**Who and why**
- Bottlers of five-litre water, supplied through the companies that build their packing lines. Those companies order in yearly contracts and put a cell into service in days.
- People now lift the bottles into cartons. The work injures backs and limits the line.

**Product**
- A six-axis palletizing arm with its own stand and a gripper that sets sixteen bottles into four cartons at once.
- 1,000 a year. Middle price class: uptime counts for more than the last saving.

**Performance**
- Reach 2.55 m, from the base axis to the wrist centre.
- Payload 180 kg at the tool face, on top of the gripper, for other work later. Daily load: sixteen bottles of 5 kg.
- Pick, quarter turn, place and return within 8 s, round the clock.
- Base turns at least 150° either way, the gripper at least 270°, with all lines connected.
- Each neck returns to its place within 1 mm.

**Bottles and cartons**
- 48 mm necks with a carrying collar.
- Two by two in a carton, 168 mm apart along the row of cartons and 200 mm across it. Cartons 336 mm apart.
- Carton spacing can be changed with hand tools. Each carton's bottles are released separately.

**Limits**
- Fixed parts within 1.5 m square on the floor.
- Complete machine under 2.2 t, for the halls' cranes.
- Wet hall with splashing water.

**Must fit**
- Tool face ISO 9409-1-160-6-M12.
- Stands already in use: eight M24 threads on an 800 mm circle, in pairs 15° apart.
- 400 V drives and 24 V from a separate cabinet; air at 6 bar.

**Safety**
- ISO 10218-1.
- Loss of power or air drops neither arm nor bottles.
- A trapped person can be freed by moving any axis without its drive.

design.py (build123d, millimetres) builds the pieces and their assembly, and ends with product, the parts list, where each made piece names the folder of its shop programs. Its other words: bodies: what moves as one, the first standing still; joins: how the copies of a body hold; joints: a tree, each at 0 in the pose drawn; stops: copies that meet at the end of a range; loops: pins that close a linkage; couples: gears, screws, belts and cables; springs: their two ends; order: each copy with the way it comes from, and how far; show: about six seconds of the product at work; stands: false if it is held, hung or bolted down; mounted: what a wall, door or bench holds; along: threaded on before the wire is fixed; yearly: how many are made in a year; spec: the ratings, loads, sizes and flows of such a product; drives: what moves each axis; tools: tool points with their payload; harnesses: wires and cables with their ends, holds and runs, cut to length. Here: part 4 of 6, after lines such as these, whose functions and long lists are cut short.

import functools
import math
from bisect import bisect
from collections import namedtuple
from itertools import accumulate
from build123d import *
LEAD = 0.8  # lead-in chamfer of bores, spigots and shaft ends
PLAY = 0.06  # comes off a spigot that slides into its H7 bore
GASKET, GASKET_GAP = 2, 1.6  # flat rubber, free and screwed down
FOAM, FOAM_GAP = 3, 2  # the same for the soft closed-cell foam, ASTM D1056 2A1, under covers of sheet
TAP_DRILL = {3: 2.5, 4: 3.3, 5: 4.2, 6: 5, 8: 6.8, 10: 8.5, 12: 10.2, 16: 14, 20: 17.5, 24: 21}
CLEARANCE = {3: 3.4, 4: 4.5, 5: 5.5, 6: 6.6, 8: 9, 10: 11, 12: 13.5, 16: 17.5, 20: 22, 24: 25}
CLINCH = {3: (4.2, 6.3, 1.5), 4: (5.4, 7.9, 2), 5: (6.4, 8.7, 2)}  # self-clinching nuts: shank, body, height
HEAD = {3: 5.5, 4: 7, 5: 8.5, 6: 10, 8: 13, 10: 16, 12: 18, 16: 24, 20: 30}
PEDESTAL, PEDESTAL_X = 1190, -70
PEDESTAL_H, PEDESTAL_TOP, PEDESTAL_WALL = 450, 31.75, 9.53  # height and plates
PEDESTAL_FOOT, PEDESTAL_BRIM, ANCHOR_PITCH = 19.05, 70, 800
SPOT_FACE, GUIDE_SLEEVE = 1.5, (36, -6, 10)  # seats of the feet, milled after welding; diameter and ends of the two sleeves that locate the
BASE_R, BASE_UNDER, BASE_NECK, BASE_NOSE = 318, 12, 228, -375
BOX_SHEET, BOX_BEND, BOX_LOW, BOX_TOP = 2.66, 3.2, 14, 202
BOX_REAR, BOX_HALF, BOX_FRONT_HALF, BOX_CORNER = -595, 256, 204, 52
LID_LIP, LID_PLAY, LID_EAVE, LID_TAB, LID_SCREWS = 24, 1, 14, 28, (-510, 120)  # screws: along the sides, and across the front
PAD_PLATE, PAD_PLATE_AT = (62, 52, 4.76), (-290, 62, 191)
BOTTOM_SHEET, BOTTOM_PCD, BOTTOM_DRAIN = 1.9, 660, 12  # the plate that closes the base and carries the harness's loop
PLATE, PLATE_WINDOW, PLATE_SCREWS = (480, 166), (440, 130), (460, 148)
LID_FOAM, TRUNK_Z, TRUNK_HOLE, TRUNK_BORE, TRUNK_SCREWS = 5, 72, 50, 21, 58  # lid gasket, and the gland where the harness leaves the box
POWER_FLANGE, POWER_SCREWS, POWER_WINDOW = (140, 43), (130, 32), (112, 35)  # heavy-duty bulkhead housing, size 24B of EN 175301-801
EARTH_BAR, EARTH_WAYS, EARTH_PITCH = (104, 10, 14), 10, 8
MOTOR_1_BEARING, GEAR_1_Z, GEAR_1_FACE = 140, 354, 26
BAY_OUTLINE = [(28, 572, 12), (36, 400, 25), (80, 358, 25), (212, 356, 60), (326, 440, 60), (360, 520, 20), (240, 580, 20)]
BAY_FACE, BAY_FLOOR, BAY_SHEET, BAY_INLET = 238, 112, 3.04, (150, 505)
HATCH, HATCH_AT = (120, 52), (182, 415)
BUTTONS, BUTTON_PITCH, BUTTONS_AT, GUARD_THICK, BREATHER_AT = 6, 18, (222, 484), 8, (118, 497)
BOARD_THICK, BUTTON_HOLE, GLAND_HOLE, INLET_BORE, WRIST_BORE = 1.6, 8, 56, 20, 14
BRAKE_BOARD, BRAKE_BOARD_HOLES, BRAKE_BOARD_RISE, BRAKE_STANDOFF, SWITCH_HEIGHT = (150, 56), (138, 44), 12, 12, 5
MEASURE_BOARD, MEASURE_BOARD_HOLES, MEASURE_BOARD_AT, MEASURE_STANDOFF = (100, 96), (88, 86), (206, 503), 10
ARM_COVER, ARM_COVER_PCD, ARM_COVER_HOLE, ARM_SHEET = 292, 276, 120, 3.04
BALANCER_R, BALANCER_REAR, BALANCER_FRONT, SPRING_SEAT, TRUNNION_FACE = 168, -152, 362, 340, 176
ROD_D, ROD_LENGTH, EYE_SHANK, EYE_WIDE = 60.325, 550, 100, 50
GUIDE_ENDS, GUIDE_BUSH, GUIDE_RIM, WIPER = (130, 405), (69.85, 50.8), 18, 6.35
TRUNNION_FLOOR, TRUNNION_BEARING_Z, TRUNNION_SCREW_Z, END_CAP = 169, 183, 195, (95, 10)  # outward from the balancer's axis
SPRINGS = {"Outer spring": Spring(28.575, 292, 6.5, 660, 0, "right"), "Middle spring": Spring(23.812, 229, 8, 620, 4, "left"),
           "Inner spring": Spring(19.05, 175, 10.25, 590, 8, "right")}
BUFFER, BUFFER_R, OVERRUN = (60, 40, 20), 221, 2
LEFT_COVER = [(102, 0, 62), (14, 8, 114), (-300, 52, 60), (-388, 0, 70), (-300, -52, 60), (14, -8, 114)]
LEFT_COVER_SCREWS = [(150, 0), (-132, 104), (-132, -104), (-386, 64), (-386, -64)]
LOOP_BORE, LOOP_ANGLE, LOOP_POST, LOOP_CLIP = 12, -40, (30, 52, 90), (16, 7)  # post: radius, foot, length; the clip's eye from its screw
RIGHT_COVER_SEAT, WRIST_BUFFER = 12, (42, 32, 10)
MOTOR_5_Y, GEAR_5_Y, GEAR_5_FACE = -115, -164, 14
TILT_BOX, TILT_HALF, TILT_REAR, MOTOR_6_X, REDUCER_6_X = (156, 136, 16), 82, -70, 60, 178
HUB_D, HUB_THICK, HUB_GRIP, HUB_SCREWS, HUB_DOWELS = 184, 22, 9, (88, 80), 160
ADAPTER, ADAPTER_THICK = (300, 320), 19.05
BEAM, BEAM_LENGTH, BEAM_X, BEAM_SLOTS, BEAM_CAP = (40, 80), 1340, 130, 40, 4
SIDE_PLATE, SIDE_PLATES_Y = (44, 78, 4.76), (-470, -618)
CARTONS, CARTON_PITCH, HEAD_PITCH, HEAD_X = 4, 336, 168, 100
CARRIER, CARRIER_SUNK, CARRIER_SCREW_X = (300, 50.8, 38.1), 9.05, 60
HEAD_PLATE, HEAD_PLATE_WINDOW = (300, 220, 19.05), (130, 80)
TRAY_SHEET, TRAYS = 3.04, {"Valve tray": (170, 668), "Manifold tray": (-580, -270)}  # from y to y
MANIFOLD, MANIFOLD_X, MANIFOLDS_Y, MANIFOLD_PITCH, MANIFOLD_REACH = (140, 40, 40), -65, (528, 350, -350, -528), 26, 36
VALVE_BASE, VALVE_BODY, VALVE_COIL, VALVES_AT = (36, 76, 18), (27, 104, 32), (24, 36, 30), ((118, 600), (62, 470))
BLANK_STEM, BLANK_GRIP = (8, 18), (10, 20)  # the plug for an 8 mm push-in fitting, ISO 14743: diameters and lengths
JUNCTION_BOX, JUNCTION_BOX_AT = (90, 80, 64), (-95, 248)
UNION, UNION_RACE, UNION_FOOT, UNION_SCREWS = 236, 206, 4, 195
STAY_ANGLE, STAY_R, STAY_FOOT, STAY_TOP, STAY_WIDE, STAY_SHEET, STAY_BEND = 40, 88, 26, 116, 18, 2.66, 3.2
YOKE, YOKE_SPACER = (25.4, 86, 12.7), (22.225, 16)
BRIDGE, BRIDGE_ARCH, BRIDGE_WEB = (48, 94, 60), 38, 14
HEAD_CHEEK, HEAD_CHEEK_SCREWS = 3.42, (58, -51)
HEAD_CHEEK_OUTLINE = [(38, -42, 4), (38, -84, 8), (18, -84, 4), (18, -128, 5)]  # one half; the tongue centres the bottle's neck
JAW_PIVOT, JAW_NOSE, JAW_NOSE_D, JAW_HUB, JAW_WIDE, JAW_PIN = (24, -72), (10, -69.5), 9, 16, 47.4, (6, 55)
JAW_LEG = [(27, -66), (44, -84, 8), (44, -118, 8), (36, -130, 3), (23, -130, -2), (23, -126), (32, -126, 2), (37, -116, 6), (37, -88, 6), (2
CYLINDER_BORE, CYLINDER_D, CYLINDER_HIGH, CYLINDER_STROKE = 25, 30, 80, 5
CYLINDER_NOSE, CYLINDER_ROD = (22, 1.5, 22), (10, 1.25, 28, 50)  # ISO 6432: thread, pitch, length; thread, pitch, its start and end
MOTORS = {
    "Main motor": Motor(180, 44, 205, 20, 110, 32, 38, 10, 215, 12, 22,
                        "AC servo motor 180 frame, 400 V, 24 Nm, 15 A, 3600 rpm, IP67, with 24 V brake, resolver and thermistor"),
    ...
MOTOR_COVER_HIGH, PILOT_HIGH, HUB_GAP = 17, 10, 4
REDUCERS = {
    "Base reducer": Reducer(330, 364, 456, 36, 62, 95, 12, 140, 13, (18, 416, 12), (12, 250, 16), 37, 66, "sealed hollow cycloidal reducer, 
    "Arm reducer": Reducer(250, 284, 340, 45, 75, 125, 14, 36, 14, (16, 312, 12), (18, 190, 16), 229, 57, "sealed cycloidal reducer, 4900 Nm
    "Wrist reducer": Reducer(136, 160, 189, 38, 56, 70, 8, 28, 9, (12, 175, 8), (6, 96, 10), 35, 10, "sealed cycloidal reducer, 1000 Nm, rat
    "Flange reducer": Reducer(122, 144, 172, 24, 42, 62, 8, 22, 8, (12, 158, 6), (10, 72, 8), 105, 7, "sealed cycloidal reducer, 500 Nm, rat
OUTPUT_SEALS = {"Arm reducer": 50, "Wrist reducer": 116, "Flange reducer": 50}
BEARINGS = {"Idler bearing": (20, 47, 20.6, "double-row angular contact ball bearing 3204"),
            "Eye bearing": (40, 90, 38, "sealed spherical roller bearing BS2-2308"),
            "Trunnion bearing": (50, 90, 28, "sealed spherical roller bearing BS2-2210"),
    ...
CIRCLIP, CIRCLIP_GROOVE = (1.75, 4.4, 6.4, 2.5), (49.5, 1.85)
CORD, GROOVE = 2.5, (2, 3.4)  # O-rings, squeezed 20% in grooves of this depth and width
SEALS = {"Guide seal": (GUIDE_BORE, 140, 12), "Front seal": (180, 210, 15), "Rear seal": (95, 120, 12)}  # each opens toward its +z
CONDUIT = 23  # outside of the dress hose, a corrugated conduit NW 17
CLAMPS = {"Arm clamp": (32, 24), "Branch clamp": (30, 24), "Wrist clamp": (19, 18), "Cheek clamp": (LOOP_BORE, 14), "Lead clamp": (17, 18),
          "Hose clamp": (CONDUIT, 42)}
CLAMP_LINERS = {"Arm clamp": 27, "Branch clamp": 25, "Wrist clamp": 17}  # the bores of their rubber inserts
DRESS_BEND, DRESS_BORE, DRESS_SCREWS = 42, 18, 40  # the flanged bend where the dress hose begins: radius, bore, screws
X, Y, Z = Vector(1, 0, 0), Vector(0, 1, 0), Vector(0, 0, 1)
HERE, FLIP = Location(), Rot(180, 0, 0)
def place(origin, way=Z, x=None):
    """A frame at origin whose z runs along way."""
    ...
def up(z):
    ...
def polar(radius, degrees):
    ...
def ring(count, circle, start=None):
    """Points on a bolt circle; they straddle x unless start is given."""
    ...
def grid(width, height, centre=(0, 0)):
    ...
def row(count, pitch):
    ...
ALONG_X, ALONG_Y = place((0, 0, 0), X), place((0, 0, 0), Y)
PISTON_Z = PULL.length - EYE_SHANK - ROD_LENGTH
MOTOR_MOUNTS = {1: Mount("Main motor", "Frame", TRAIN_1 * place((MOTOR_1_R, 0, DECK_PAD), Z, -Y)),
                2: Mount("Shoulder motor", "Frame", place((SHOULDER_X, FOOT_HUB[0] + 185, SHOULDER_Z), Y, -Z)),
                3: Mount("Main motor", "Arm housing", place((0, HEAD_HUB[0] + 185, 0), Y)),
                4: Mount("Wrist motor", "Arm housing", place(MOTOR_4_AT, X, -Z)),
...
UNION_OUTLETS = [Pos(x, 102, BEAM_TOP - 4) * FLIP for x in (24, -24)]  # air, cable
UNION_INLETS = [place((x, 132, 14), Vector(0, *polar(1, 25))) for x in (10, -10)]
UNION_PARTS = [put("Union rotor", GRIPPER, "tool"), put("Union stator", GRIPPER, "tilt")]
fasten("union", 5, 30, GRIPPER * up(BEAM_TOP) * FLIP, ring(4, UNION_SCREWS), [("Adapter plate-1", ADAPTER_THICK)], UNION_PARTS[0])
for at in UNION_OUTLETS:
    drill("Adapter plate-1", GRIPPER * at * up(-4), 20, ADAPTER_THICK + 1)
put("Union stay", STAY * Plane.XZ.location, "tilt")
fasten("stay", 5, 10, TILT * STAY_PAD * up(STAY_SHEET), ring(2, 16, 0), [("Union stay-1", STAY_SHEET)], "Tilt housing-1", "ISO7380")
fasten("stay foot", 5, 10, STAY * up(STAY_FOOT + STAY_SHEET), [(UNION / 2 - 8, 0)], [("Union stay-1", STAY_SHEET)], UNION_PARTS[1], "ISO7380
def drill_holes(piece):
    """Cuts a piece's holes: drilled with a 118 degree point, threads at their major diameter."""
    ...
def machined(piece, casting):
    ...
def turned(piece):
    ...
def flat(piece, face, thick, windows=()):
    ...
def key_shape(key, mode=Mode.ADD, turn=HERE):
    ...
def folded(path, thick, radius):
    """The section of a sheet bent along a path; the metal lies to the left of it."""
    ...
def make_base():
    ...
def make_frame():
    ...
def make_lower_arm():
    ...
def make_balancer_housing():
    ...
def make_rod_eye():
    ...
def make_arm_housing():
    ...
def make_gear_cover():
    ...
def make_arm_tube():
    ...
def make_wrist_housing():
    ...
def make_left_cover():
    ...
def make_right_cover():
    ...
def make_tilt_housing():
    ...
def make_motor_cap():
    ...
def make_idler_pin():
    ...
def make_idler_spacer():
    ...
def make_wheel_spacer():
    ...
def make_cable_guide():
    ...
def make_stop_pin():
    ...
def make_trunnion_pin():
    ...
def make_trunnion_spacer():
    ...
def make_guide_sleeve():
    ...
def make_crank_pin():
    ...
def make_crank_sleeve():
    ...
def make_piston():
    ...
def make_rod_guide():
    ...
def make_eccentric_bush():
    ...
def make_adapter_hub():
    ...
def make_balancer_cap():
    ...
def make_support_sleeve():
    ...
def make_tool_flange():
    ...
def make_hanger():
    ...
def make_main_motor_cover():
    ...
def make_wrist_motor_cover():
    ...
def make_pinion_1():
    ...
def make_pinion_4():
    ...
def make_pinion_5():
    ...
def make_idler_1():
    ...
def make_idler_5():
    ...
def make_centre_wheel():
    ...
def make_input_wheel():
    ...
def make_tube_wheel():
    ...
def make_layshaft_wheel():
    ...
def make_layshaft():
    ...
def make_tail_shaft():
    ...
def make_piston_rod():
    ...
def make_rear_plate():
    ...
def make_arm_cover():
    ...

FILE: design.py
def pedestal_plate():
    return prism((panel(PEDESTAL, PEDESTAL, 10) - disc(500, (-PEDESTAL_X, 0))).face(), 0, PEDESTAL_TOP)


def make_pedestal_top():
    return machined("Pedestal top", pedestal_plate())


def make_pedestal_foot():
    reach = PEDESTAL + PEDESTAL_BRIM
    anchors = [disc(26, p) for p in grid(reach, ANCHOR_PITCH) + grid(ANCHOR_PITCH, reach)]
    return flat("Pedestal foot", panel(reach + PEDESTAL_BRIM, reach + PEDESTAL_BRIM, 30), PEDESTAL_FOOT, [panel(PEDESTAL - 100, PEDESTAL - 100, 30), *anchors])


def make_pedestal_wall():
    high = PEDESTAL_H + SPOT_FACE - PEDESTAL_TOP - PEDESTAL_FOOT
    return flat("Pedestal wall", panel(PEDESTAL - 20 - PEDESTAL_WALL, high, 0, (PEDESTAL_WALL / 2, high / 2)), PEDESTAL_WALL)


BOX_PATH = [(x, side * y) for side in (-1, 1) for x, y in [(BASE_NOSE, BOX_FRONT_HALF), (BASE_NOSE - BOX_CORNER, BOX_HALF), (BOX_REAR, BOX_HALF)][::side]]
BOX_PLAN = [(x, y, (BOX_BEND + BOX_SHEET) * (x > BOX_REAR)) for x, y in BOX_PATH]
LID_HALF = BOX_HALF + LID_PLAY
LID_PATH, LID_CORNER = [(-LID_HALF, -LID_LIP), (-LID_HALF, 0), (LID_HALF, 0), (LID_HALF, -LID_LIP)], BOX_HALF - 8
LID_ENDS = BOX_REAR - LID_EAVE, BASE_NOSE - LID_CORNER + BOX_FRONT_HALF, BASE_NOSE
HATCH_WINDOW = HATCH[0] - 28, HATCH[1] - 12
STAY_PATH = [(STAY_R, STAY_TOP), (STAY_R, STAY_FOOT), (UNION / 2, STAY_FOOT)]


def make_box_wall():
    with BuildPart() as part:
        pad(folded(BOX_PATH, BOX_SHEET, BOX_BEND), -BOX_WALL_HIGH / 2, BOX_WALL_HIGH / 2)
        pad(disc(TRUNK_HOLE, (0, TRUNK_Z - BOX_MIDDLE)), BASE_NOSE - BOX_SHEET, BASE_NOSE, ALONG_X, mode=CUT)
        drill_holes("Box wall")
    return part.part


def make_box_floor():
    return flat("Box floor", outline(BOX_PLAN), BOX_SHEET)


def make_box_back():
    return flat("Box back", panel(2 * (BOX_HALF - BOX_SHEET), BOX_WALL_HIGH), BOX_SHEET, [panel(*PLATE_WINDOW, 8)])


def foam_gasket(piece, face, thick, window):
    screws = [disc(hole.diameter, tuple(hole.at.position)[:2]) for hole in HOLES[piece]]
    return flat(piece, face, thick, [window, *screws])


def make_plate_gasket():
    return foam_gasket("Plate gasket", panel(*PLATE, 8), FOAM, panel(*PLATE_WINDOW, 8))


def make_lid_gasket():
    return foam_gasket("Lid gasket", outline(BOX_PLAN), LID_FOAM, inset(outline(BOX_PATH), LID_TAB))


def make_lid_tab():
    return flat("Lid tab", panel(LID_TAB, LID_TAB, 2), BOX_SHEET)


def make_bottom_plate():
    face = disc(2 * BASE_R) + panel(175, 380, 8, (BASE_NOSE + 89, 0)) + [disc(48, p) for p in BOTTOM_SCREWS]
    return flat("Bottom plate", face.face(), BOTTOM_SHEET, [disc(BOTTOM_DRAIN, (BASE_R / 2, 0))])


def make_pad_plate():
    return flat("Pad plate", panel(*PAD_PLATE[:2], 5), PAD_PLATE[2])


def make_bay_gasket():
    return foam_gasket("Bay gasket", outline(BAY_OUTLINE), FOAM, inset(outline(BAY_OUTLINE), 15))


def make_left_cover_gasket():
    room = belt(LEFT_COVER, -8) - [disc(24, p) for p in LEFT_COVER_SCREWS]
    return flat("Left cover gasket", belt(LEFT_COVER), GASKET, [room.face()])


def make_motor_cap_gasket():
    return flat("Motor cap gasket", panel(*TILT_BOX), GASKET, [panel(120, 112, 6)])


def make_hatch_gasket():
    return foam_gasket("Hatch gasket", panel(*HATCH, 6), FOAM, panel(*HATCH_WINDOW, 4))


def make_box_lid():
    rear, shoulder, front = LID_ENDS
    with BuildPart() as part:
        pad(folded(LID_PATH, BOX_SHEET, BOX_BEND), rear, front, ALONG_X)
        pad(outline([(front, BOX_FRONT_HALF), (front, 300), (shoulder, 300), (shoulder, LID_CORNER)]), -50, 50, [HERE, FLIP], mode=CUT)
        drill_holes("Box lid")
    return part.part


def make_connector_plate():
    power, *fittings = ((at.position.X, at.position.Y) for at in (BOX_PLATE.inverse() * at for at in (POWER_IN, SIGNAL_IN, AIR_IN)))
    return flat("Connector plate", panel(*PLATE, 8), BOX_SHEET, [panel(*POWER_WINDOW, 3, power), *(disc(22, p) for p in fittings)])


def make_bay_cover():
    buttons = [disc(BUTTON_HOLE, (BUTTONS_AT[0] + u, BUTTONS_AT[1])) for u in row(BUTTONS, BUTTON_PITCH)]
    return flat("Bay cover", outline(BAY_OUTLINE), BAY_SHEET, [panel(*HATCH_WINDOW, 4, HATCH_AT), *buttons])


def make_battery_hatch():
    return flat("Battery hatch", panel(*HATCH, 6), BAY_SHEET)


def make_button_guard():
    long = BUTTONS * BUTTON_PITCH
    return flat("Button guard", panel(long + 20, 38, 14, (0, 2)), GUARD_THICK, [panel(long, 16, 8)])


def board(size, holes):
    with BuildPart() as part:
        pad(panel(*size), 0, BOARD_THICK)
        with Locations(*grid(*holes)):
            Hole(1.6)
    return part.part


def make_brake_board():
    return board(BRAKE_BOARD, BRAKE_BOARD_HOLES)


def make_measurement_board():
    return board(MEASURE_BOARD, MEASURE_BOARD_HOLES)


def make_adapter_plate():
    return flat("Adapter plate", panel(*ADAPTER, 12), ADAPTER_THICK)


def make_cross_bar():
    return machined("Cross bar", prism(panel(*CARRIER[:2]), 0, CARRIER[2]))


def make_head_plate():
    return flat("Head plate", panel(*HEAD_PLATE[:2], 4), HEAD_PLATE[2], [panel(*HEAD_PLATE_WINDOW, 20)])


def make_side_plate():
    return flat("Side plate", panel(*SIDE_PLATE[:2], 3), SIDE_PLATE[2])


def tray_plate(name, *windows):
    """The tubes of each manifold go down through a slot beside it."""
    start, end = TRAYS[name]
    slots = [panel(4 * MANIFOLD_PITCH, 24, 8, (MANIFOLD_X + 12, y + MANIFOLD_REACH)) for y in MANIFOLDS_Y if start < y < end]
    return flat(name, panel(ADAPTER[0], end - start, 6, (0, (start + end) / 2)), TRAY_SHEET, [*slots, *windows])


def make_valve_tray():
    return tray_plate("Valve tray", panel(130, 130, 20, (35, 255)))


def make_manifold_tray():
    return tray_plate("Manifold tray", panel(76, 260, 20, (64, -425)))


def make_union_stay():
    with BuildPart() as part:
        pad(folded(STAY_PATH, STAY_SHEET, STAY_BEND), -STAY_WIDE / 2, STAY_WIDE / 2)
        drill_holes("Union stay")
    return part.part


def make_head_yoke():
    return flat("Head yoke", panel(*YOKE[:2]), YOKE[2])


def make_yoke_spacer():
    return turned("Yoke spacer")


def make_jaw_spool():
    return turned("Jaw spool")


def mirrored(half):
    return outline([*half, *((-u, *rest) for u, *rest in half[::-1])][::-1])


def bridge_section():
    _, wide, high = BRIDGE
    return mirrored([(wide / 2, 0, 2), (wide / 2, -high, 2), (BRIDGE_ARCH / 2, -high, 2), (BRIDGE_ARCH / 2, -BRIDGE_WEB, 3)])


def make_head_bridge():
    with BuildPart() as part:
        pad(bridge_section(), -BRIDGE[0] / 2, BRIDGE[0] / 2)
        drill_holes("Head bridge")
    return part.part


def make_head_cheek():
    return flat("Head cheek", mirrored(HEAD_CHEEK_OUTLINE), HEAD_CHEEK)


def jaw_section():
    """A bell crank: hub, nose for the spool's groove, and leg with its lip."""
    with BuildSketch(mode=Mode.PRIVATE) as sketch:
        add([disc(JAW_HUB, JAW_PIVOT), disc(JAW_NOSE_D, JAW_NOSE), belt([(*JAW_NOSE, 2.5), (*JAW_PIVOT, 3.5)]), outline(JAW_LEG[::-1])])
    return sketch.face()


def make_jaw():
    with BuildPart() as part:
        pad(jaw_section(), -JAW_WIDE / 2, JAW_WIDE / 2)
        drill_holes("Jaw")
    return part.part


def beam_section():
    """A 40 x 80 profile with six 8 mm slots."""
    slot = outline([(21, -4), (21, 4), (15.5, 4), (15.5, 10), (12.5, 10), (7.5, 5), (7.5, -5), (12.5, -10), (15.5, -10), (15.5, -4)])
    with BuildSketch(mode=Mode.PRIVATE) as sketch:
        RectangleRounded(*BEAM, 4)
        RectangleRounded(30, 13, 2, mode=CUT)
        for side in (-1, 1):
            add([Pos(0, side * BEAM_SLOTS / 2) * Rot(0, 0, angle) * slot for angle in (0, side * 90, 180)], mode=CUT)
            add(disc(TAP_DRILL[8], (0, side * BEAM_SLOTS / 2)), mode=CUT)
    return sketch.face()


BEAMS = {"Long beam": BEAM_LENGTH, "End beam": 2 * BEAM_X - BEAM[0]}


def beam(name):
    with BuildPart() as part:
        pad(beam_section(), -BEAMS[name] / 2, BEAMS[name] / 2)
        drill_holes(name)
    return part.part


def make_long_beam():
    return beam("Long beam")


def make_end_beam():
    return beam("End beam")


# ---------------------------------------------------------------- bought units


def unit_holes(piece):
    tools = [hole.at * prism(disc(hole.thread or hole.diameter), -(hole.thread_depth or hole.depth), 0) for hole in HOLES.get(piece, [])]
    if tools:
        add(tools, mode=CUT)


def make_motor_housing(kind):
    motor = MOTORS[kind]
    front, shield, brake, _ = motor_levels(motor)
    room, race, pilot = motor.width / 2 - 12, motor.shaft, motor.pilot / 2 - PLAY / 2
    with BuildPart() as part:
        pad(panel(motor.width, motor.width, -motor.width / 18), 0, motor.flange)
        pad(panel(motor.width - 3, motor.width - 3, -motor.corner - 7), motor.flange, shield + 20)
        pad(panel(motor.width, motor.width, -motor.corner), shield + 20, motor.length)
        pad(panel(motor.width, 8, 0, (0, motor.width / 2 - motor.corner - 4)), motor.flange, shield + 20,
            [Rot(0, 0, 90 * k) for k in range(4)])  # ribs beside the screws
        spin([(pilot - 10, 0), (pilot - 10, -PILOT_HIGH), (pilot, -PILOT_HIGH, -LEAD), (pilot, 0)])
        spin(groove(motor.pilot, -PILOT_HIGH / 2, 1), mode=CUT)
        spin([(0, 0), (race / 2 + 0.5, 0), (race / 2 + 0.5, 10), (race, 10), (race, front), (room, front), (room, shield), (race, shield), (race, brake),
              (room - 3, brake),
              (room - 3, motor.length), (0, motor.length)], mode=CUT)
        if kind == "Flange motor":
            pad(disc(2 * room), motor.length - 4, motor.length)  # end cover
            pad(panel(28, 68, 0, (LOOP_POST[1] - 14, 0)) - disc(2 * room + 4), MOTOR_6_X - 32, MOTOR_6_X + 38)  # terminal box
            pad(disc(17), -6, 0, socket_on(kind, -1))
            pad(disc(12), -6, 0, socket_on(kind, 1))
        else:
            pad(disc(23), -16, 0, socket_on(kind, -1))
            pad(disc(12), -16, 0, socket_on(kind, 1))
            pad(panel(66, 38, 4), -2, 2, place((motor.width / 2, 0, motor.length - 26), X))
            dimple = place((motor.width / 2, motor.width / 2 - motor.corner - 6, shield + 30), X)
            pad(disc(9), -3, 1, [Rot(0, 0, 90 * k) * dimple for k in (1, 2, 3)], mode=CUT)  # locating holes of the rear shield
        unit_holes(f"{kind} housing")
    return part.part


def make_motor_stator(kind):
    motor = MOTORS[kind]
    front, shield, _, _ = motor_levels(motor)
    bore, back = motor.width / 4 + 0.6, motor.width / 2 - 12
    with BuildPart() as part:
        sleeve(2 * bore, 2 * back, front + 14, shield - 14)
        spin([(bore + 2, front + 2, 4), (back - 2, front + 2, 4), (back - 2, shield - 2, 4), (bore + 2, shield - 2, 4)])  # winding
    return part.part


def make_motor_rotor(kind):
    motor = MOTORS[kind]
    front, shield, _, _ = motor_levels(motor)
    r = motor.shaft / 2 - 0.02
    with BuildPart() as part:
        spin([(0, -motor.reach), (r, -motor.reach, -LEAD), (r, front + 0.05), (r + 3, front + 0.05), (r + 3, front + 14), (motor.width / 4, front + 14),
              (motor.width / 4, shield - 14),
              (r + 3, shield - 14), (r + 3, shield - 0.05), (r, shield - 0.05), (r, motor.length - 8), (0, motor.length - 8)])
        pad(panel(6, motor.key - 0.04, 0, (r, 0)), 5 - motor.reach, -6)
        unit_holes(f"{kind} rotor")
    return part.part


def make_motor_bearing(kind):
    shaft = MOTORS[kind].shaft
    with BuildPart() as part:
        sleeve(shaft, 2 * shaft, 0, 14)
        sleeve(1.35 * shaft, 1.7 * shaft, -1, 1, [HERE, up(14)], CUT)
    return part.part


def make_motor_brake(kind):
    motor = MOTORS[kind]
    _, _, brake, resolver = motor_levels(motor)
    with BuildPart() as part:
        sleeve(motor.shaft + 1, motor.width - 30, brake, resolver)
        sleeve(motor.width - 44, motor.width, brake + 16, brake + 22, mode=CUT)  # friction disc, between magnet and pressure plate
    return part.part


def make_motor_resolver(kind):
    motor = MOTORS[kind]
    with BuildPart() as part:
        sleeve(motor.shaft + 0.6, motor.shaft + 30, motor_levels(motor)[3], motor.length - 10)
    return part.part


def make_reducer_case(kind):
    reducer = REDUCERS[kind]
    count, circle, _ = reducer.case_bolts
    bore, outside = reducer.output / 2 + 0.3, reducer.body / 2 - PLAY / 2
    with BuildPart() as part:
        spin([(bore, 3), (outside, 3, -LEAD), (outside, reducer.length, -LEAD), (bore, reducer.length)])
        spin(groove(reducer.body, case_groove(kind), 1), mode=CUT)
        if kind == "Base reducer":
            lug = outline([(outside - 6, -17), (reducer.flange / 2 - 2, -17, 12), (reducer.flange / 2 - 2, 17, 12), (outside - 6, 17)])
            pad(lug, reducer.flange_from, reducer.flange_to, [Rot(0, 0, (k + 0.5) * 360 / count) for k in range(count)])
        else:
            sleeve(reducer.body - 4, reducer.flange, reducer.flange_from, reducer.flange_to)
        unit_holes(f"{kind} case")
    return part.part


def post_faces(reducer, grow=0):
    return [belt([(*p, 0.8 * reducer.output_bolts[2] + grow) for p in pair]) for pair in posts(reducer)]


def crank_size(reducer):
    return round(0.35 * (reducer.output / 2 - reducer.race - reducer.bore / 2))

def make_reducer_carrier(kind):
    reducer = REDUCERS[kind]
    long, bore, rim, race = reducer.length, reducer.bore / 2, reducer.output / 2, reducer.output / 2 - reducer.race - 0.03
    with BuildPart() as part:
        spin([(bore, 0), (rim, 0, -LEAD), (rim, 0.15 * long - 0.03), (race, 0.15 * long - 0.03), (race, 0.34 * long), (bore, 0.34 * long)])
        for face in post_faces(reducer):
            pad(face, 0.34 * long, 0.74 * long)
        spin([(bore, 0.74 * long), (race, 0.74 * long), (race, 0.94 * long + 0.03), (rim, 0.94 * long + 0.03), (rim, long), (bore, long)])
        pad(disc(crank_size(reducer)), 0.34 * long, long, [Pos(*p) for p in ring(3, 2 * crank_circle(reducer), 0)], mode=CUT)
        if kind == "Wrist reducer":
            pad(disc(17), long - 4, long, [Pos(*p) for p in sum(posts(reducer), [])], mode=CUT)
        if kind == "Flange reducer":
            pad(disc(40), 0, 5, mode=CUT)
        if kind in OUTPUT_SEALS:
            across = OUTPUT_SEALS[kind] + 2 * CORD
            sleeve(across - 2 * GROOVE[1], across, 0, GROOVE[0], mode=CUT)
        unit_holes(f"{kind} carrier")
    return part.part


def make_reducer_main_bearing(kind):
    reducer = REDUCERS[kind]
    with BuildPart() as part:
        sleeve(reducer.output - 2 * reducer.race, reducer.output + 0.6, 0, 0.17 * reducer.length)
    return part.part


def make_reducer_disc(kind):
    reducer = REDUCERS[kind]
    with BuildPart() as part:
        pad(disc(reducer.output - 3, (1.2, 0)), 0, 0.18 * reducer.length)
        for face in (disc(reducer.bore + 8), *post_faces(reducer, 1.5), *(disc(crank_size(reducer), p) for p in ring(3, 2 * crank_circle(reducer), 0))):
            pad(face, 0, reducer.length, mode=CUT)
    return part.part


def make_reducer_crank(kind):
    """An eccentric shaft with its spur gear."""
    reducer = REDUCERS[kind]
    with BuildPart() as part:
        pad(disc(crank_size(reducer)), 0.34 * reducer.length, reducer.length + 1)
        pad(disc(2 * crank_circle(reducer) - reducer.bore - 0.6), reducer.length + 1, reducer.length + 1 + reducer.gears)
    return part.part


def make_reducer_input_gear(kind):
    reducer = REDUCERS[kind]
    top = reducer.length + reducer.gears + 2
    with BuildPart() as part:
        pad(disc(reducer.bore - 0.08), 0.25 * reducer.length, top)
        pad(disc(reducer.bore + 4), 0.34 * reducer.length + 0.05, 0.74 * reducer.length - 0.05)
        if kind == "Base reducer":
            spin([(0, top), (69 - PLAY / 2, top), (69 - PLAY / 2, GEAR_1_Z + 4 - BASE_NECK, -LEAD), (0, GEAR_1_Z + 4 - BASE_NECK)])
            pad(disc(112), 0, 200, mode=CUT)
        elif kind == "Wrist reducer":
            shoulder = -GEAR_5_Y - TILT_HALF
            pad(disc(26), top, shoulder)
            pad(disc(INPUT_SEAT), shoulder, shoulder + GEAR_5_FACE - 0.5)
            pad(panel(5, 5.96, 0, (10, 0)), shoulder, shoulder + GEAR_5_FACE - 1)
        else:
            axis = 2 if kind == "Arm reducer" else 6
            motor, face = MOTORS[MOTOR_MOUNTS[axis].kind], (MOTOR_MOUNTS[axis].seat.position - REDUCER_MOUNTS[axis].seat.position).length
            pad(disc(1.6 * motor.shaft), top, face - HUB_GAP)
            pad(disc(motor.shaft), face - motor.reach - 1, face, mode=CUT)
            pad(panel(6.6, motor.key, 0, (motor.shaft / 2, 0)), face - motor.reach, face, mode=CUT)
        unit_holes(f"{kind} input gear")
    return part.part


def make_spring(kind):
    spring = SPRINGS[kind]
    with BuildPart() as part:
        sleeve(spring.outer - 2 * spring.wire, spring.outer, 0, SPRING_SEAT - PISTON_Z - 2 * spring.step)
    return part.part


def make_bearing_ring(kind, inner):
    """The inner ring carries the rolling elements; a taper bearing's race opens toward +z."""
    bore, outside, wide, sold = BEARINGS[kind]
    deep = (outside - bore) / 2
    lean = 0.1 * deep * ("taper" in sold)
    race = [(outside / 2 - 0.25 * deep - lean, 0.15 * wide), (outside / 2 - 0.25 * deep + lean, 0.85 * wide)]
    with BuildPart() as part:
        if inner:
            rib = bore / 2 + 0.3 * deep
            spin([(bore / 2, 0, -0.5), (rib, 0), (rib, race[0][1]), *[(r - 0.04, z) for r, z in race], (rib, race[1][1]), (rib, wide), (bore / 2, wide, -0.5)])
        else:
            (r0, z0), (r1, z1) = race
            spin([(r0 - 1, 0), (outside / 2, 0, -0.5), (outside / 2, wide, -0.5), (r1 - 1, wide), (r1 - 1, z1 + 0.04), (r1, z1 + 0.04), (r0, z0 - 0.04),
                  (r0 - 1, z0 - 0.04)])
    return part.part


def make_circlip():
    """The ring narrows toward its gap, where two lugs have holes for the pliers."""
    (thick, wide, lug, hole), across = CIRCLIP, CIRCLIP_GROOVE[0]
    eyes = [Pos(*polar((across - lug) / 2 - 0.5, side * 22)) for side in (-1, 1)]
    with BuildPart() as part:
        pad(disc(across) - disc(across - 2 * wide + 2, (1, 0)), 0, thick)
        pad(outline([(0, 0), polar(across, -22), polar(across, 22)]), 0, thick, mode=CUT)
        pad(disc(lug - 1), 0, thick, eyes)
        pad(disc(hole), 0, thick, eyes, mode=CUT)
    return part.part


def make_seal(kind):
    bore, outside, wide = SEALS[kind]
    with BuildPart() as part:
        spin([(bore / 2 + 1, 0), (outside / 2, 0, -0.5), (outside / 2, wide, -0.5), (outside / 2 - 3, wide), (outside / 2 - 3, 3), (bore / 2 + 4, 3),
              (bore / 2 + 4, wide - 2),
              (bore / 2, wide - 2), (bore / 2, wide - 4)])
    return part.part


def make_key(kind):
    with BuildPart() as part:
        key_shape(kind)
    return part.part


def make_diamond_pin(size, length):
    """Its two narrow lands forgive 0.2 either way in the distance between the holes."""
    r, shank = size / 2, (size + 0.02) / 2  # p6, which is tight in any H7 hole
    with BuildPart() as part:
        spin([(0, 0), (shank, 0, -size / 10), (shank, length / 2), (r - PLAY / 2, length / 2), (r - PLAY / 2, length, -size / 10), (0, length)])
        pad(outline([(0.1 * r, -1.1 * r), (size, -1.1 * r), (size, 1.1 * r), (0.1 * r, 1.1 * r), (0.75 * r, 0)]), length / 2, length, HALVES, mode=CUT)
    return part.part


def make_locknut():
    with BuildPart() as part:
        spin([(50, 0), (65, 0, -3), (65, 18, -1), (50, 18)])
        pad(panel(8, 10, 0, (65, 0)), 0, 18, [Rot(0, 0, 90 * k) for k in range(4)], mode=CUT)
    return part.part


def make_wheel_washer():
    with BuildPart() as part:
        sleeve(8.4, 28, 0, 2)
    return part.part


def make_shim_ring():
    with BuildPart() as part:
        sleeve(42, BUSH_BORE - PLAY, 0, SHIM)
    return part.part


def make_lifting_eye():
    with BuildPart() as part:
        spin([(0, -27), (8, -27, -1), (8, 0), (19, 0), (19, 5), (12, 14), (0, 14)])
        with Locations(place((0, 0, 41), Y)):
            Torus(27, 8)
    return part.part


def make_buffer():
    with BuildPart() as part:
        pad(panel(*BUFFER[:2], 4), 0, BUFFER[2])
        pad(disc(16), 3, BUFFER[2], mode=CUT)  # down to its steel sole
        unit_holes("Buffer")
    return part.part


def make_wrist_buffer():
    with BuildPart() as part:
        pad(panel(*WRIST_BUFFER[:2], 4), 0, WRIST_BUFFER[2])
        spin([(0, -6), (3, -6, -0.5), (3, 0), (0, 0)])
    return part.part


def make_drain_coupling():
    with BuildPart() as part:
        spin([(0, -12), (8, -12, -1), (8, 0), (13, 0), (13, 4), (20, 4), (20, 20, 3), (13, 20), (13, 58, 4), (0, 58)])
        with Locations(place((0, 24, 42), X)):
            Torus(14, 2)  # the cap's strap
    return part.part


def make_breather():
    with BuildPart() as part:
        spin([(0, -10), (6, -10, -1), (6, 0), (15, 0), (15, 8, 3), (0, 8)])
        pad(hexagon(8), 4, 8, mode=CUT)
    return part.part


def make_oil_plug(thread):
    r, long, head = thread / 2, round(0.75 * thread), round(0.8 * thread)
    with BuildPart() as part:
        spin([(0, -long), (r, -long, -1), (r, 0), (head, 0), (head, 5, -1), (0, 5)])
        pad(hexagon(r), -2, 5, mode=CUT)
    return part.part


def make_taper_plug():
    with BuildPart() as part:
        spin([(0, -10), (8, -10, -1), (8, 0), (0, 0)])
        pad(hexagon(8), -5, 0, mode=CUT)
    return part.part


def make_guide_bush():
    with BuildPart() as part:
        spin(bush_section(ROD_D + 0.09, GUIDE_BUSH[0], 0, GUIDE_BUSH[1]))  # its bore once it is pressed in
    return part.part


def make_rod_wiper():
    with BuildPart() as part:
        spin([(ROD_D / 2 + 2, 0), (GUIDE_BUSH[0] / 2, 0, -0.5), (GUIDE_BUSH[0] / 2, WIPER), (ROD_D / 2, WIPER + 2), (ROD_D / 2, WIPER)])
    return part.part


def make_rod_stud():
    with BuildPart() as part:
        spin([(0, -70), (12, -70, -1.5), (12, 0, -1.5), (0, 0)])
    return part.part


def make_end_cap():
    r, deep = END_CAP[0] / 2, END_CAP[1]
    with BuildPart() as part:
        spin([(0, -2), (r - 3, -2), (r - 3, -deep), (r, -deep, -LEAD), (r, 0, -0.5), (0, 0)])
    return part.part


def make_crank_washer():
    with BuildPart() as part:
        sleeve(CLEARANCE[16], 56, 0, 5)
    return part.part


def make_button_boot():
    """Its plunger ends just over the switch."""
    r, tip = BUTTON_HOLE / 2, BRAKE_STANDOFF - SWITCH_HEIGHT - 0.3
    with BuildPart() as part:
        spin([(0, -3), (r + 2, -3, 2), (r + 2, 0), (r, 0), (r, BAY_SHEET), (r + 0.8, BAY_SHEET), (r - 0.5, BAY_SHEET + 1.5), (2.5, BAY_SHEET + 1.5), (2.5, -1.2),
              (1.7, -1.2), (1.7, tip), (0, tip)])
    return part.part


def make_grommet():
    r = ARM_COVER_HOLE / 2
    with BuildPart() as part:
        spin([(r - 6, -4, 3), (r + 2, -4), (r + 2, 0), (r, 0), (r, ARM_SHEET), (r + 6, ARM_SHEET), (r + 6, ARM_SHEET + 4, 2), (r - 6, ARM_SHEET + 4, 3)])
    return part.part


def make_push_in_gland(bore):
    r = GLAND_HOLE / 2
    with BuildPart() as part:
        spin([(bore / 2, -6, 3), (r + 3, -6, 2), (r + 3, -1), (r, -1), (r, 18, -1), (bore / 2, 18, 3)])
    return part.part


def make_loop_post():
    with BuildPart() as part:
        pad(hexagon(10), 0, LOOP_POST[2])
        spin([(0, -8), (3, -8, -0.5), (3, 0), (0, 0)])
        unit_holes("Loop post")
    return part.part


def make_loop_clip():
    reach, high = LOOP_CLIP
    with BuildPart() as part:
        pad(panel(reach + 7, 13, 0, ((reach - 7) / 2, 0)), 0, 2)
        side_pad(disc(2 * high + 1, LOOP_CLIP), -8, 8)
        side_pad(disc(LOOP_BORE, LOOP_CLIP), -8, 8, mode=CUT)
        unit_holes("Loop clip")
    return part.part


def make_trunk_gland():
    with BuildPart() as part:
        pad(panel(TRUNK_SCREWS + 14, TRUNK_SCREWS + 14, 7), 0, 6)
        spin([(0, 6), (31, 6), (31, 24, 3), (0, 24)])
        pad(disc(TRUNK_BORE), 0, 24, mode=CUT)  # the holes of the glands' inserts, one for each cable, are drawn as one bore
        unit_holes("Trunk gland")
    return part.part


def make_clamp(piece):
    kind = piece.removeprefix("Inner ").capitalize()
    bore, high = CLAMPS[kind]
    with BuildPart() as part:
        pad(panel(30, bore + 32, 4), 0, high + bore / 2 + 7)
        pad(disc(CLAMP_LINERS.get(kind, bore), (0, high)), -20, 20, ALONG_X, mode=CUT)
        unit_holes(piece)
    return part.part


def make_conduit_bend():
    pivot = Axis((DRESS_BEND, 0, 0), Y)
    with BuildPart() as part:
        pad(panel(27, DRESS_SCREWS + 14, 5), 0, 4)
        add(Solid.revolve(disc(DRESS_BORE + 6), 90, pivot))
        add(Solid.revolve(disc(DRESS_BORE), 90, pivot), mode=CUT)
        spin([(DRESS_BORE / 2, 0), (14, 0, 1), (14, 18, 1), (CONDUIT / 2, 18), (CONDUIT / 2, 3)], DRESS_MOUTH)
        unit_holes("Conduit bend")
    return part.part


def make_power_socket():
    with BuildPart() as part:
        pad(panel(*POWER_FLANGE, 4), 0, 5)
        pad(panel(120, POWER_FLANGE[1], 5), 5, 29)
        pad(panel(110, 34, 3), -24, 0)
        pad(panel(*POWER_WINDOW, 3), 14, 29, mode=CUT)
        unit_holes("Power socket")
    return part.part


def make_panel_fitting(piece, outside, bore):
    with BuildPart() as part:
        pad(panel(36, 36, 4), 0, 3)
        pad(disc(20), -22, 0)
        sleeve(bore, outside, 3, 24)
        unit_holes(piece)
    return part.part


def make_earth_bar():
    long, wide, high = EARTH_BAR
    with BuildPart() as part:
        pad(panel(long, wide), 0, high)
        for x in row(EARTH_WAYS, EARTH_PITCH):
            pad(disc(5.5, (x, 0)), 2, high, mode=CUT)
            side_pad(disc(6, (x, high / 2 + 1)), -wide / 2 - 5, -wide / 2)  # clamping screw
        unit_holes("Earth bar")
    return part.part


def make_slot_nut():
    half = [(3.9, -3.5), (3.9, -4.5), (9.7, -4.5), (9.7, -7.4), (5.1, -12)]
    with BuildPart() as part:
        side_pad(outline([*half, *((-x, z) for x, z in half[::-1])]), -11, 11)
        pad(disc(8), -13, 0, mode=CUT)
    return part.part


def make_board_pillar():
    with BuildPart() as part:
        pad(hexagon(5.5), 0, MEASURE_STANDOFF)
        pad(disc(3), -6, 0)
        pad(disc(3), 2, MEASURE_STANDOFF, mode=CUT)
    return part.part


def make_battery():
    with BuildPart() as part:
        pad(panel(84, 32, 4), 0, 3)
        pad(panel(58, 32, 4), 3, 30)
        unit_holes("Battery")
    return part.part


def make_beam_cap():
    with BuildPart() as part:
        pad(panel(*BEAM, 4), 0, BEAM_CAP)
        for p, over in zip(ring(2, BEAM_SLOTS), (0, -0.8)):  # one peg is tight in the profile's core, the other keeps the cap square
            pad(disc(TAP_DRILL[8] + over, p), -10, 0)
    return part.part


def push_in_elbow(mouths, across, stem):
    """Elbow fittings: the tube leaves along the z of each mouth, and the stem runs along its -x."""
    pad(disc(across), -1.6 * across, 0, mouths, edge=1.5)
    pad(disc(across - 3), -stem, 0, [at * up(-across) * ALONG_X for at in mouths])
    pad(hexagon(across), -stem, 6 - stem, [at * up(-across) * ALONG_X for at in mouths])


CYLINDER_PORT, PISTON_FACES = Pos(30, 0, CYLINDER_HIGH + 2), (44, 56)


def make_cylinder_barrel():
    """Its return spring and seals are not drawn"""
    cap, tube, nose, rod = CYLINDER_D / 2, CYLINDER_BORE / 2 + 1, CYLINDER_NOSE[0] / 2, CYLINDER_ROD[0] / 2 + 0.03
    with BuildPart() as part:
        spin([(0, -CYLINDER_NOSE[2]), (nose, -CYLINDER_NOSE[2], -1), (nose, 0), (cap, 0), (cap, 16), (tube, 16), (tube, CYLINDER_HIGH - 18),
              (cap, CYLINDER_HIGH - 18), (cap, CYLINDER_HIGH, -1.5), (0, CYLINDER_HIGH)])
        push_in_elbow([CYLINDER_PORT], 11, 17)
        pad(disc(2 * rod), -CYLINDER_NOSE[2], PISTON_FACES[0], mode=CUT)
        pad(disc(CYLINDER_BORE), PISTON_FACES[0] - CYLINDER_STROKE, PISTON_FACES[1], mode=CUT)
    return part.part


def make_cylinder_rod():
    with BuildPart() as part:
        pad(disc(CYLINDER_ROD[0]), -CYLINDER_ROD[3], PISTON_FACES[0])
        pad(disc(CYLINDER_BORE - PLAY), *PISTON_FACES)
    return part.part


MANIFOLD_OUTLETS = [place((x + 12, MANIFOLD_REACH, 6), -Z, Y) for x in row(4, MANIFOLD_PITCH)]
MANIFOLD_INLET = place((-36, 0, MANIFOLD[2] + 14), X, Z)


def make_manifold():
    long, wide, high = MANIFOLD
    with BuildPart() as part:
        pad(panel(wide, high, -3, (0, high / 2)), -long / 2, long / 2, ALONG_X)
        pad(disc(28, (0, high / 2)), -long / 2 - 3, long / 2 + 3, ALONG_X, edge=1)  # plugs of the gallery
        push_in_elbow(MANIFOLD_OUTLETS, 14, MANIFOLD_REACH - wide / 2)
        push_in_elbow([MANIFOLD_INLET], 14, 14)
        unit_holes("Manifold")
    return part.part


VALVE_OUTLETS = [Pos(0, y, VALVE_BASE[2] + VALVE_BODY[2] + 18) for y in (13, -13)]
COIL_SOCKET = place((-VALVE_COIL[0] / 2 - 4, 0, VALVE_COIL[2] + 10), -X)


def make_valve():
    with BuildPart() as part:
        pad(panel(*VALVE_BASE[:2], 2), 0, VALVE_BASE[2])
        pad(panel(20, 54, 3, (-18, 0)), 0, 12)  # foot
        pad(panel(*VALVE_BODY[:2], 2), VALVE_BASE[2], VALVE_BASE[2] + VALVE_BODY[2])
        pad(hexagon(15), -18, -10, VALVE_OUTLETS)
        pad(disc(13), -14, 0, VALVE_OUTLETS + VALVE_SUPPLY)
        pad(disc(12), 0, 12, [place((VALVE_BASE[0] / 2, y, VALVE_BASE[2] / 2), X) for y in row(2, 44)])  # silencers
        unit_holes("Valve")
    return part.part


def make_valve_coil():
    with BuildPart() as part:
        pad(panel(*VALVE_COIL[:2], 2), 0, VALVE_COIL[2])
        pad(panel(22, 28, 3), VALVE_COIL[2], VALVE_COIL[2] + 20)
        pad(disc(9), -6, 0, COIL_SOCKET)
        pad(disc(15), 0, 7, place((0, VALVE_COIL[1] / 2, VALVE_COIL[2] / 2), Y))  # nut
    return part.part


def make_blanking_plug():
    (stem, deep), (grip, long) = BLANK_STEM, BLANK_GRIP
    with BuildPart() as part:
        spin([(0, -deep), (stem / 2, -deep, -LEAD), (stem / 2, 0), (grip / 2, 0), (grip / 2, long, 1), (0, long)])
    return part.part


JUNCTION_INLET = place((JUNCTION_BOX[0] / 2 + 5, -22, 18), X)
JUNCTION_OUTLETS = [place((JUNCTION_BOX[0] / 2 + 5, y, 40), X) for y in row(CARTONS, 17)[::-1]]


def make_junction_box():
    long, wide, high = JUNCTION_BOX
    with BuildPart() as part:
        pad(panel(long - 1, wide - 1, 6), 0, high - 12)
        pad(panel(long, wide, 6), high - 14, high, edge=2)  # lid
        pad(disc(7), high - 3, high, [Pos(*p) for p in grid(long - 16, wide - 16)], mode=CUT)
        pad(disc(15), -6, 0, JUNCTION_INLET)
        pad(disc(11), -6, 0, JUNCTION_OUTLETS)
        unit_holes("Junction box")
    return part.part


def make_union_rotor():
    foot = UNION_FOOT - HUB_THICK
    with BuildPart() as part:
        spin([(HUB_D / 2 + 0.5, -HUB_THICK), (UNION / 2, -HUB_THICK), (UNION / 2, foot), (UNION_RACE / 2, foot), (UNION_RACE / 2, -12), (UNION_RACE / 2 + 3, -12),
              (UNION_RACE / 2 + 3, -7), (UNION_RACE / 2, -7), (UNION_RACE / 2, -1), (HUB_D / 2 + 0.5, -1, -LEAD)])
        pad(disc(16), -ADAPTER_THICK - 4, 0, UNION_OUTLETS)
        unit_holes("Union rotor")
    return part.part


def make_union_stator():
    """Bearing, seals and slip rings are drawn as one race"""
    foot, race = UNION_FOOT - HUB_THICK + 1, UNION_RACE / 2 + 0.05
    with BuildPart() as part:
        spin([(race, foot), (UNION / 2, foot), (UNION / 2, -1, -1), (race, -1), (race, -6.95), (race + 3, -6.95), (race + 3, -12.05), (race, -12.05)])
        pad(panel(13, STAY_WIDE, 3, (UNION / 2 - 8, 0)), -2, STAY_FOOT, Rot(0, 0, STAY_ANGLE))
        pad(outline([(108, -6), (135, -6, 3), (122, 24, 3), (108, 24, 3)]), -22, 22, ALONG_X)
        pad(disc(15), -8, 0, UNION_INLETS)
        unit_holes("Union stator")
    return part.part

def make_standard(piece):
    kind, size = STANDARD[piece].split()
    d, length = ([float(n) for n in size.lstrip("M").split("x")] * 2)[:2]
    r, shank = d / 2, [(0, -length), (d / 2, -length, -min(0.6, 0.12 * d)), (d / 2, 0)]
    with BuildPart() as part:
        if kind == "ISO4762":
            spin([*shank, (HEAD[d] / 2, 0), (HEAD[d] / 2, d, -d / 10), (0, d)])
            pad(hexagon({3: 2.5, 4: 3, 5: 4, 6: 5, 8: 6, 10: 8, 12: 10, 16: 14}[d]), 0.45 * d, d, mode=CUT)
        elif kind == "ISO7380":
            head = {4: 7.6, 5: 9.5, 6: 10.5, 8: 14}[d] / 2
            spin([*shank, (head, 0), (head, 0.15 * d), (0.55 * head, 0.55 * d), (0, 0.55 * d)])
            pad(hexagon({4: 2.5, 5: 3, 6: 4, 8: 5}[d]), 0.2 * d, d, mode=CUT)
        elif kind == "ISO4017":
            spin([*shank, (0, 0)])
            pad(hexagon(1.5 * d), 0, 0.625 * d)
        elif kind == "ISO7089":
            outside, thick = {12: (24, 2.5), 24: (44, 4)}[d]
            sleeve(d + 1, outside, 0, thick)
        elif kind == "ISO2338":
            spin([(0, 0), (r, 0, -d / 10), (r, length, -d / 10), (0, length)])
        elif kind == "ORING":
            Torus(r + length / 2, length / 2)
        elif kind == "ISO4026":
            spin([*shank, (0, 0)])
            pad(hexagon(r), -0.4 * d, 0, mode=CUT)
        elif kind == "STUD":
            spin([*shank, (0, 0)], FLIP)
        elif kind == "CLINCH":
            neck, body, high = CLINCH[d]
            spin([(r, -0.9), (neck / 2, -0.9), (neck / 2, 0), (body / 2, 0), (body / 2, high), (r, high)])
        elif kind in ("ISO4032", "ISO4035"):
            pad(hexagon(1.5 * d) - disc(d), 0, d * (0.9 if kind == "ISO4032" else 0.5))
        elif kind == "ISO7040":
            pad(hexagon(10) - disc(d), 0, 5.2)
            spin([(r, 5.2), (4.7, 5.2), (4, 7), (r, 7)])
        else:
            sleeve(d, 4.2, 0, length)
    return part.part


def copies(piece, shape=None):
    shape = shape or make_standard(piece)
    return [COPIES[name].at * shape for name in named(piece)]


if __name__ == "__main__":
    assembly = Compound(children=[
        *copies("Pedestal foot", make_pedestal_foot()),  # Pedestal foot
        *copies("Pedestal top", make_pedestal_top()),  # Pedestal top
        *copies("Pedestal wall", make_pedestal_wall()),  # Pedestal wall
        *copies("Base", make_base()),  # Base
        *copies("Frame", make_frame()),  # Frame
        *copies("Lower arm", make_lower_arm()),  # Lower arm
        *copies("Arm housing", make_arm_housing()),  # Arm housing
        *copies("Arm tube", make_arm_tube()),  # Arm tube
        *copies("Wrist housing", make_wrist_housing()),  # Wrist housing
        *copies("Tilt housing", make_tilt_housing()),  # Tilt housing
        *copies("Tool flange", make_tool_flange()),  # Tool flange
        *copies("Guide sleeve", make_guide_sleeve()),  # Guide sleeve
        *copies("Stop pin", make_stop_pin()),  # Stop pin
        *copies("Cable guide", make_cable_guide()),  # Cable guide
        *copies("Centre wheel", make_centre_wheel()),  # Centre wheel
        *copies("Input wheel", make_input_wheel()),  # Input wheel
        *copies("Idler 1", make_idler_1()),  # Idler 1
        *copies("Idler spacer", make_idler_spacer()),  # Idler spacer
        *copies("Idler pin", make_idler_pin()),  # Idler pin
        *copies("Idler 5", make_idler_5()),  # Idler 5
        *copies("Tail shaft", make_tail_shaft()),  # Tail shaft
        *copies("Gear cover", make_gear_cover()),  # Gear cover
        *copies("Wheel spacer", make_wheel_spacer()),  # Wheel spacer
        *copies("Tube wheel", make_tube_wheel()),  # Tube wheel
        *copies("Layshaft", make_layshaft()),  # Layshaft
        *copies("Layshaft wheel", make_layshaft_wheel()),  # Layshaft wheel
        *copies("Eccentric bush", make_eccentric_bush()),  # Eccentric bush
        *copies("Pinion 1", make_pinion_1()),  # Pinion 1
        *copies("Main motor cover", make_main_motor_cover()),  # Main motor cover
        *copies("Pinion 4", make_pinion_4()),  # Pinion 4
        *copies("Wrist motor cover", make_wrist_motor_cover()),  # Wrist motor cover
        *copies("Pinion 5", make_pinion_5()),  # Pinion 5
        *copies("Arm cover", make_arm_cover()),  # Arm cover
        *copies("Balancer housing", make_balancer_housing()),  # Balancer housing
        *copies("Trunnion pin", make_trunnion_pin()),  # Trunnion pin
        *copies("Trunnion spacer", make_trunnion_spacer()),  # Trunnion spacer
        *copies("Rod guide", make_rod_guide()),  # Rod guide
        *copies("Rear plate", make_rear_plate()),  # Rear plate
        *copies("Balancer cap", make_balancer_cap()),  # Balancer cap
        *copies("Piston", make_piston()),  # Piston
        *copies("Piston rod", make_piston_rod()),  # Piston rod
        *copies("Outer spring", make_spring("Outer spring")),  # Outer spring
        *copies("Middle spring", make_spring("Middle spring")),  # Middle spring
        *copies("Inner spring", make_spring("Inner spring")),  # Inner spring
        *copies("Rod eye", make_rod_eye()),  # Rod eye
        *copies("Crank pin", make_crank_pin()),  # Crank pin
        *copies("Crank sleeve", make_crank_sleeve()),  # Crank sleeve
        *copies("Support sleeve", make_support_sleeve()),  # Support sleeve
        *copies("Left cover", make_left_cover()),  # Left cover
        *copies("Left cover gasket", make_left_cover_gasket()),  # Left cover gasket
        *copies("Right cover", make_right_cover()),  # Right cover
        *copies("Motor cap", make_motor_cap()),  # Motor cap
        *copies("Motor cap gasket", make_motor_cap_gasket()),  # Motor cap gasket
        *copies("Box floor", make_box_floor()),  # Box floor
        *copies("Box wall", make_box_wall()),  # Box wall
        *copies("Box back", make_box_back()),  # Box back
        *copies("Connector plate", make_connector_plate()),  # Connector plate
        *copies("Plate gasket", make_plate_gasket()),  # Plate gasket
        *copies("Box lid", make_box_lid()),  # Box lid
        *copies("Lid gasket", make_lid_gasket()),  # Lid gasket
        *copies("Lid tab", make_lid_tab()),  # Lid tab
        *copies("Bottom plate", make_bottom_plate()),  # Bottom plate
        *copies("Pad plate", make_pad_plate()),  # Pad plate
        *copies("Bay cover", make_bay_cover()),  # Bay cover
        *copies("Bay gasket", make_bay_gasket()),  # Bay gasket
        *copies("Battery hatch", make_battery_hatch()),  # Battery hatch
        *copies("Hatch gasket", make_hatch_gasket()),  # Hatch gasket
        *copies("Button guard", make_button_guard()),  # Button guard
        *copies("Brake board", make_brake_board()),  # Brake board
        *copies("Measurement board", make_measurement_board()),  # Measurement board
        *copies("Adapter hub", make_adapter_hub()),  # Adapter hub
        *copies("Adapter plate", make_adapter_plate()),  # Adapter plate
        *copies("Cross bar", make_cross_bar()),  # Cross bar
        *copies("End beam", make_end_beam()),  # End beam
        *copies("Long beam", make_long_beam()),  # Long beam
        *copies("Side plate", make_side_plate()),  # Side plate
        *copies("Head plate", make_head_plate()),  # Head plate
        *copies("Head bridge", make_head_bridge()),  # Head bridge
        *copies("Jaw spool", make_jaw_spool()),  # Jaw spool
        *copies("Head yoke", make_head_yoke()),  # Head yoke
        *copies("Yoke spacer", make_yoke_spacer()),  # Yoke spacer
        *copies("Head cheek", make_head_cheek()),  # Head cheek
        *copies("Jaw", make_jaw()),  # Jaw
        *copies("Valve tray", make_valve_tray()),  # Valve tray
        *copies("Manifold tray", make_manifold_tray()),  # Manifold tray
        *copies("Union stay", make_union_stay()),  # Union stay
        *copies("Hanger", make_hanger()),  # Hanger
        *copies("Lifting eye", make_lifting_eye()),  # Lifting eye
        *copies("Base reducer case", make_reducer_case("Base reducer")),  # Base reducer case
        *copies("Base reducer carrier", make_reducer_carrier("Base reducer")),  # Base reducer carrier
        *copies("Base reducer crank", make_reducer_crank("Base reducer")),  # Base reducer crank
        *copies("Base reducer main bearing", make_reducer_main_bearing("Base reducer")),  # Base reducer main bearing
        *copies("Base reducer disc", make_reducer_disc("Base reducer")),  # Base reducer disc
        *copies("Base reducer input gear", make_reducer_input_gear("Base reducer")),  # Base reducer input gear
        *copies("Arm reducer case", make_reducer_case("Arm reducer")),  # Arm reducer case
        *copies("Arm reducer carrier", make_reducer_carrier("Arm reducer")),  # Arm reducer carrier
        *copies("Arm reducer crank", make_reducer_crank("Arm reducer")),  # Arm reducer crank
        *copies("Arm reducer main bearing", make_reducer_main_bearing("Arm reducer")),  # Arm reducer main bearing
        *copies("Arm reducer disc", make_reducer_disc("Arm reducer")),  # Arm reducer disc
        *copies("Arm reducer input gear", make_reducer_input_gear("Arm reducer")),  # Arm reducer input gear
        *copies("Wrist reducer case", make_reducer_case("Wrist reducer")),  # Wrist reducer case
        *copies("Wrist reducer carrier", make_reducer_carrier("Wrist reducer")),  # Wrist reducer carrier
        *copies("Wrist reducer crank", make_reducer_crank("Wrist reducer")),  # Wrist reducer crank
        *copies("Wrist reducer main bearing", make_reducer_main_bearing("Wrist reducer")),  # Wrist reducer main bearing
        *copies("Wrist reducer disc", make_reducer_disc("Wrist reducer")),  # Wrist reducer disc
        *copies("Wrist reducer input gear", make_reducer_input_gear("Wrist reducer")),  # Wrist reducer input gear
        *copies("Flange reducer case", make_reducer_case("Flange reducer")),  # Flange reducer case
        *copies("Flange reducer carrier", make_reducer_carrier("Flange reducer")),  # Flange reducer carrier
        *copies("Flange reducer crank", make_reducer_crank("Flange reducer")),  # Flange reducer crank
        *copies("Flange reducer main bearing", make_reducer_main_bearing("Flange reducer")),  # Flange reducer main bearing
        *copies("Flange reducer disc", make_reducer_disc("Flange reducer")),  # Flange reducer disc
        *copies("Flange reducer input gear", make_reducer_input_gear("Flange reducer")),  # Flange reducer input gear
        *copies("Guide seal", make_seal("Guide seal")),  # Guide seal
        *copies("Wheel washer", make_wheel_washer()),  # Wheel washer
        *copies("Idler bearing inner", make_bearing_ring("Idler bearing", True)),  # Idler bearing inner
        *copies("Idler bearing outer", make_bearing_ring("Idler bearing", False)),  # Idler bearing outer
        *copies("Circlip", make_circlip()),  # Circlip
        *copies("Front bearing inner", make_bearing_ring("Front bearing", True)),  # Front bearing inner
        *copies("Front bearing outer", make_bearing_ring("Front bearing", False)),  # Front bearing outer
        *copies("Rear bearing inner", make_bearing_ring("Rear bearing", True)),  # Rear bearing inner
        *copies("Rear bearing outer", make_bearing_ring("Rear bearing", False)),  # Rear bearing outer
        *copies("Front seal", make_seal("Front seal")),  # Front seal
        *copies("Rear seal", make_seal("Rear seal")),  # Rear seal
        *copies("Tube key", make_key("Tube key")),  # Tube key
        *copies("Locknut", make_locknut()),  # Locknut
        *copies("Layshaft key", make_key("Layshaft key")),  # Layshaft key
        *copies("Layshaft bearing inner", make_bearing_ring("Layshaft bearing", True)),  # Layshaft bearing inner
        *copies("Layshaft bearing outer", make_bearing_ring("Layshaft bearing", False)),  # Layshaft bearing outer
        *copies("Shim ring", make_shim_ring()),  # Shim ring
        *copies("Main motor housing", make_motor_housing("Main motor")),  # Main motor housing
        *copies("Main motor stator", make_motor_stator("Main motor")),  # Main motor stator
        *copies("Main motor brake", make_motor_brake("Main motor")),  # Main motor brake
        *copies("Main motor resolver", make_motor_resolver("Main motor")),  # Main motor resolver
        *copies("Main motor rotor", make_motor_rotor("Main motor")),  # Main motor rotor
        *copies("Main motor bearing", make_motor_bearing("Main motor")),  # Main motor bearing
        *copies("Shoulder motor housing", make_motor_housing("Shoulder motor")),  # Shoulder motor housing
        *copies("Shoulder motor stator", make_motor_stator("Shoulder motor")),  # Shoulder motor stator
        *copies("Shoulder motor brake", make_motor_brake("Shoulder motor")),  # Shoulder motor brake
        *copies("Shoulder motor resolver", make_motor_resolver("Shoulder motor")),  # Shoulder motor resolver
        *copies("Shoulder motor rotor", make_motor_rotor("Shoulder motor")),  # Shoulder motor rotor
        *copies("Shoulder motor bearing", make_motor_bearing("Shoulder motor")),  # Shoulder motor bearing
        *copies("Wrist motor housing", make_motor_housing("Wrist motor")),  # Wrist motor housing
        *copies("Wrist motor stator", make_motor_stator("Wrist motor")),  # Wrist motor stator
        *copies("Wrist motor brake", make_motor_brake("Wrist motor")),  # Wrist motor brake
        *copies("Wrist motor resolver", make_motor_resolver("Wrist motor")),  # Wrist motor resolver
        *copies("Wrist motor rotor", make_motor_rotor("Wrist motor")),  # Wrist motor rotor
        *copies("Wrist motor bearing", make_motor_bearing("Wrist motor")),  # Wrist motor bearing
        *copies("Flange motor housing", make_motor_housing("Flange motor")),  # Flange motor housing
        *copies("Flange motor stator", make_motor_stator("Flange motor")),  # Flange motor stator
        *copies("Flange motor brake", make_motor_brake("Flange motor")),  # Flange motor brake
        *copies("Flange motor resolver", make_motor_resolver("Flange motor")),  # Flange motor resolver
        *copies("Flange motor rotor", make_motor_rotor("Flange motor")),  # Flange motor rotor
        *copies("Flange motor bearing", make_motor_bearing("Flange motor")),  # Flange motor bearing
        *copies("Grommet", make_grommet()),  # Grommet
        *copies("Trunnion bearing inner", make_bearing_ring("Trunnion bearing", True)),  # Trunnion bearing inner
        *copies("Trunnion bearing outer", make_bearing_ring("Trunnion bearing", False)),  # Trunnion bearing outer
        *copies("End cap", make_end_cap()),  # End cap
        *copies("Guide bush", make_guide_bush()),  # Guide bush
        *copies("Rod wiper", make_rod_wiper()),  # Rod wiper
        *copies("Rod stud", make_rod_stud()),  # Rod stud
        *copies("Crank washer", make_crank_washer()),  # Crank washer
        *copies("Eye bearing inner", make_bearing_ring("Eye bearing", True)),  # Eye bearing inner
        *copies("Eye bearing outer", make_bearing_ring("Eye bearing", False)),  # Eye bearing outer
        *copies("Support bearing inner", make_bearing_ring("Support bearing", True)),  # Support bearing inner
        *copies("Support bearing outer", make_bearing_ring("Support bearing", False)),  # Support bearing outer
        *copies("Buffer", make_buffer()),  # Buffer
        *copies("Wrist buffer", make_wrist_buffer()),  # Wrist buffer
        *copies("Drain coupling", make_drain_coupling()),  # Drain coupling
        *copies("Oil plug", make_oil_plug(16)),  # Oil plug
        *copies("Wrist oil plug", make_oil_plug(10)),  # Wrist oil plug
        *copies("Taper plug", make_taper_plug()),  # Taper plug
        *copies("Trunk gland", make_trunk_gland()),  # Trunk gland
        *copies("Power socket", make_power_socket()),  # Power socket
        *copies("Signal socket", make_panel_fitting("Signal socket", 26, 20)),  # Signal socket
        *copies("Air inlet", make_panel_fitting("Air inlet", 18, 8)),  # Air inlet
        *copies("Earth bar", make_earth_bar()),  # Earth bar
        *copies("Bay gland", make_push_in_gland(INLET_BORE)),  # Bay gland
        *copies("Button boot", make_button_boot()),  # Button boot
        *copies("Breather", make_breather()),  # Breather
        *copies("Board pillar", make_board_pillar()),  # Board pillar
        *copies("Battery", make_battery()),  # Battery
        *copies("Arm clamp", make_clamp("Arm clamp")),  # Arm clamp
        *copies("Branch clamp", make_clamp("Branch clamp")),  # Branch clamp
        *copies("Inner arm clamp", make_clamp("Inner arm clamp")),  # Inner arm clamp
        *copies("Wrist clamp", make_clamp("Wrist clamp")),  # Wrist clamp
        *copies("Cheek clamp", make_clamp("Cheek clamp")),  # Cheek clamp
        *copies("Wrist gland", make_push_in_gland(WRIST_BORE)),  # Wrist gland
        *copies("Loop post", make_loop_post()),  # Loop post
        *copies("Loop clip", make_loop_clip()),  # Loop clip
        *copies("Lead clamp", make_clamp("Lead clamp")),  # Lead clamp
        *copies("Hose clamp", make_clamp("Hose clamp")),  # Hose clamp
        *copies("Conduit bend", make_conduit_bend()),  # Conduit bend
        *copies("Beam cap", make_beam_cap()),  # Beam cap
        *copies("Cylinder barrel", make_cylinder_barrel()),  # Cylinder barrel
        *copies("Cylinder rod", make_cylinder_rod()),  # Cylinder rod
        *copies("Valve", make_valve()),  # Valve
        *copies("Valve coil", make_valve_coil()),  # Valve coil
        *copies("Blanking plug", make_blanking_plug()),  # Blanking plug
        *copies("Junction box", make_junction_box()),  # Junction box
        *copies("Union rotor", make_union_rotor()),  # Union rotor
        *copies("Union stator", make_union_stator()),  # Union stator
        *copies("Diamond pin 12x34", make_diamond_pin(12, 34)),  # Diamond pin 12x34
        *copies("Diamond pin 12x24", make_diamond_pin(12, 24)),  # Diamond pin 12x24
        *copies("Diamond pin 6x18", make_diamond_pin(6, 18)),  # Diamond pin 6x18
        *copies("Diamond pin 10x24", make_diamond_pin(10, 24)),  # Diamond pin 10x24
        *copies("Diamond pin 10x28", make_diamond_pin(10, 28)),  # Diamond pin 10x28
        *copies("Slot nut", make_slot_nut()),  # Slot nut
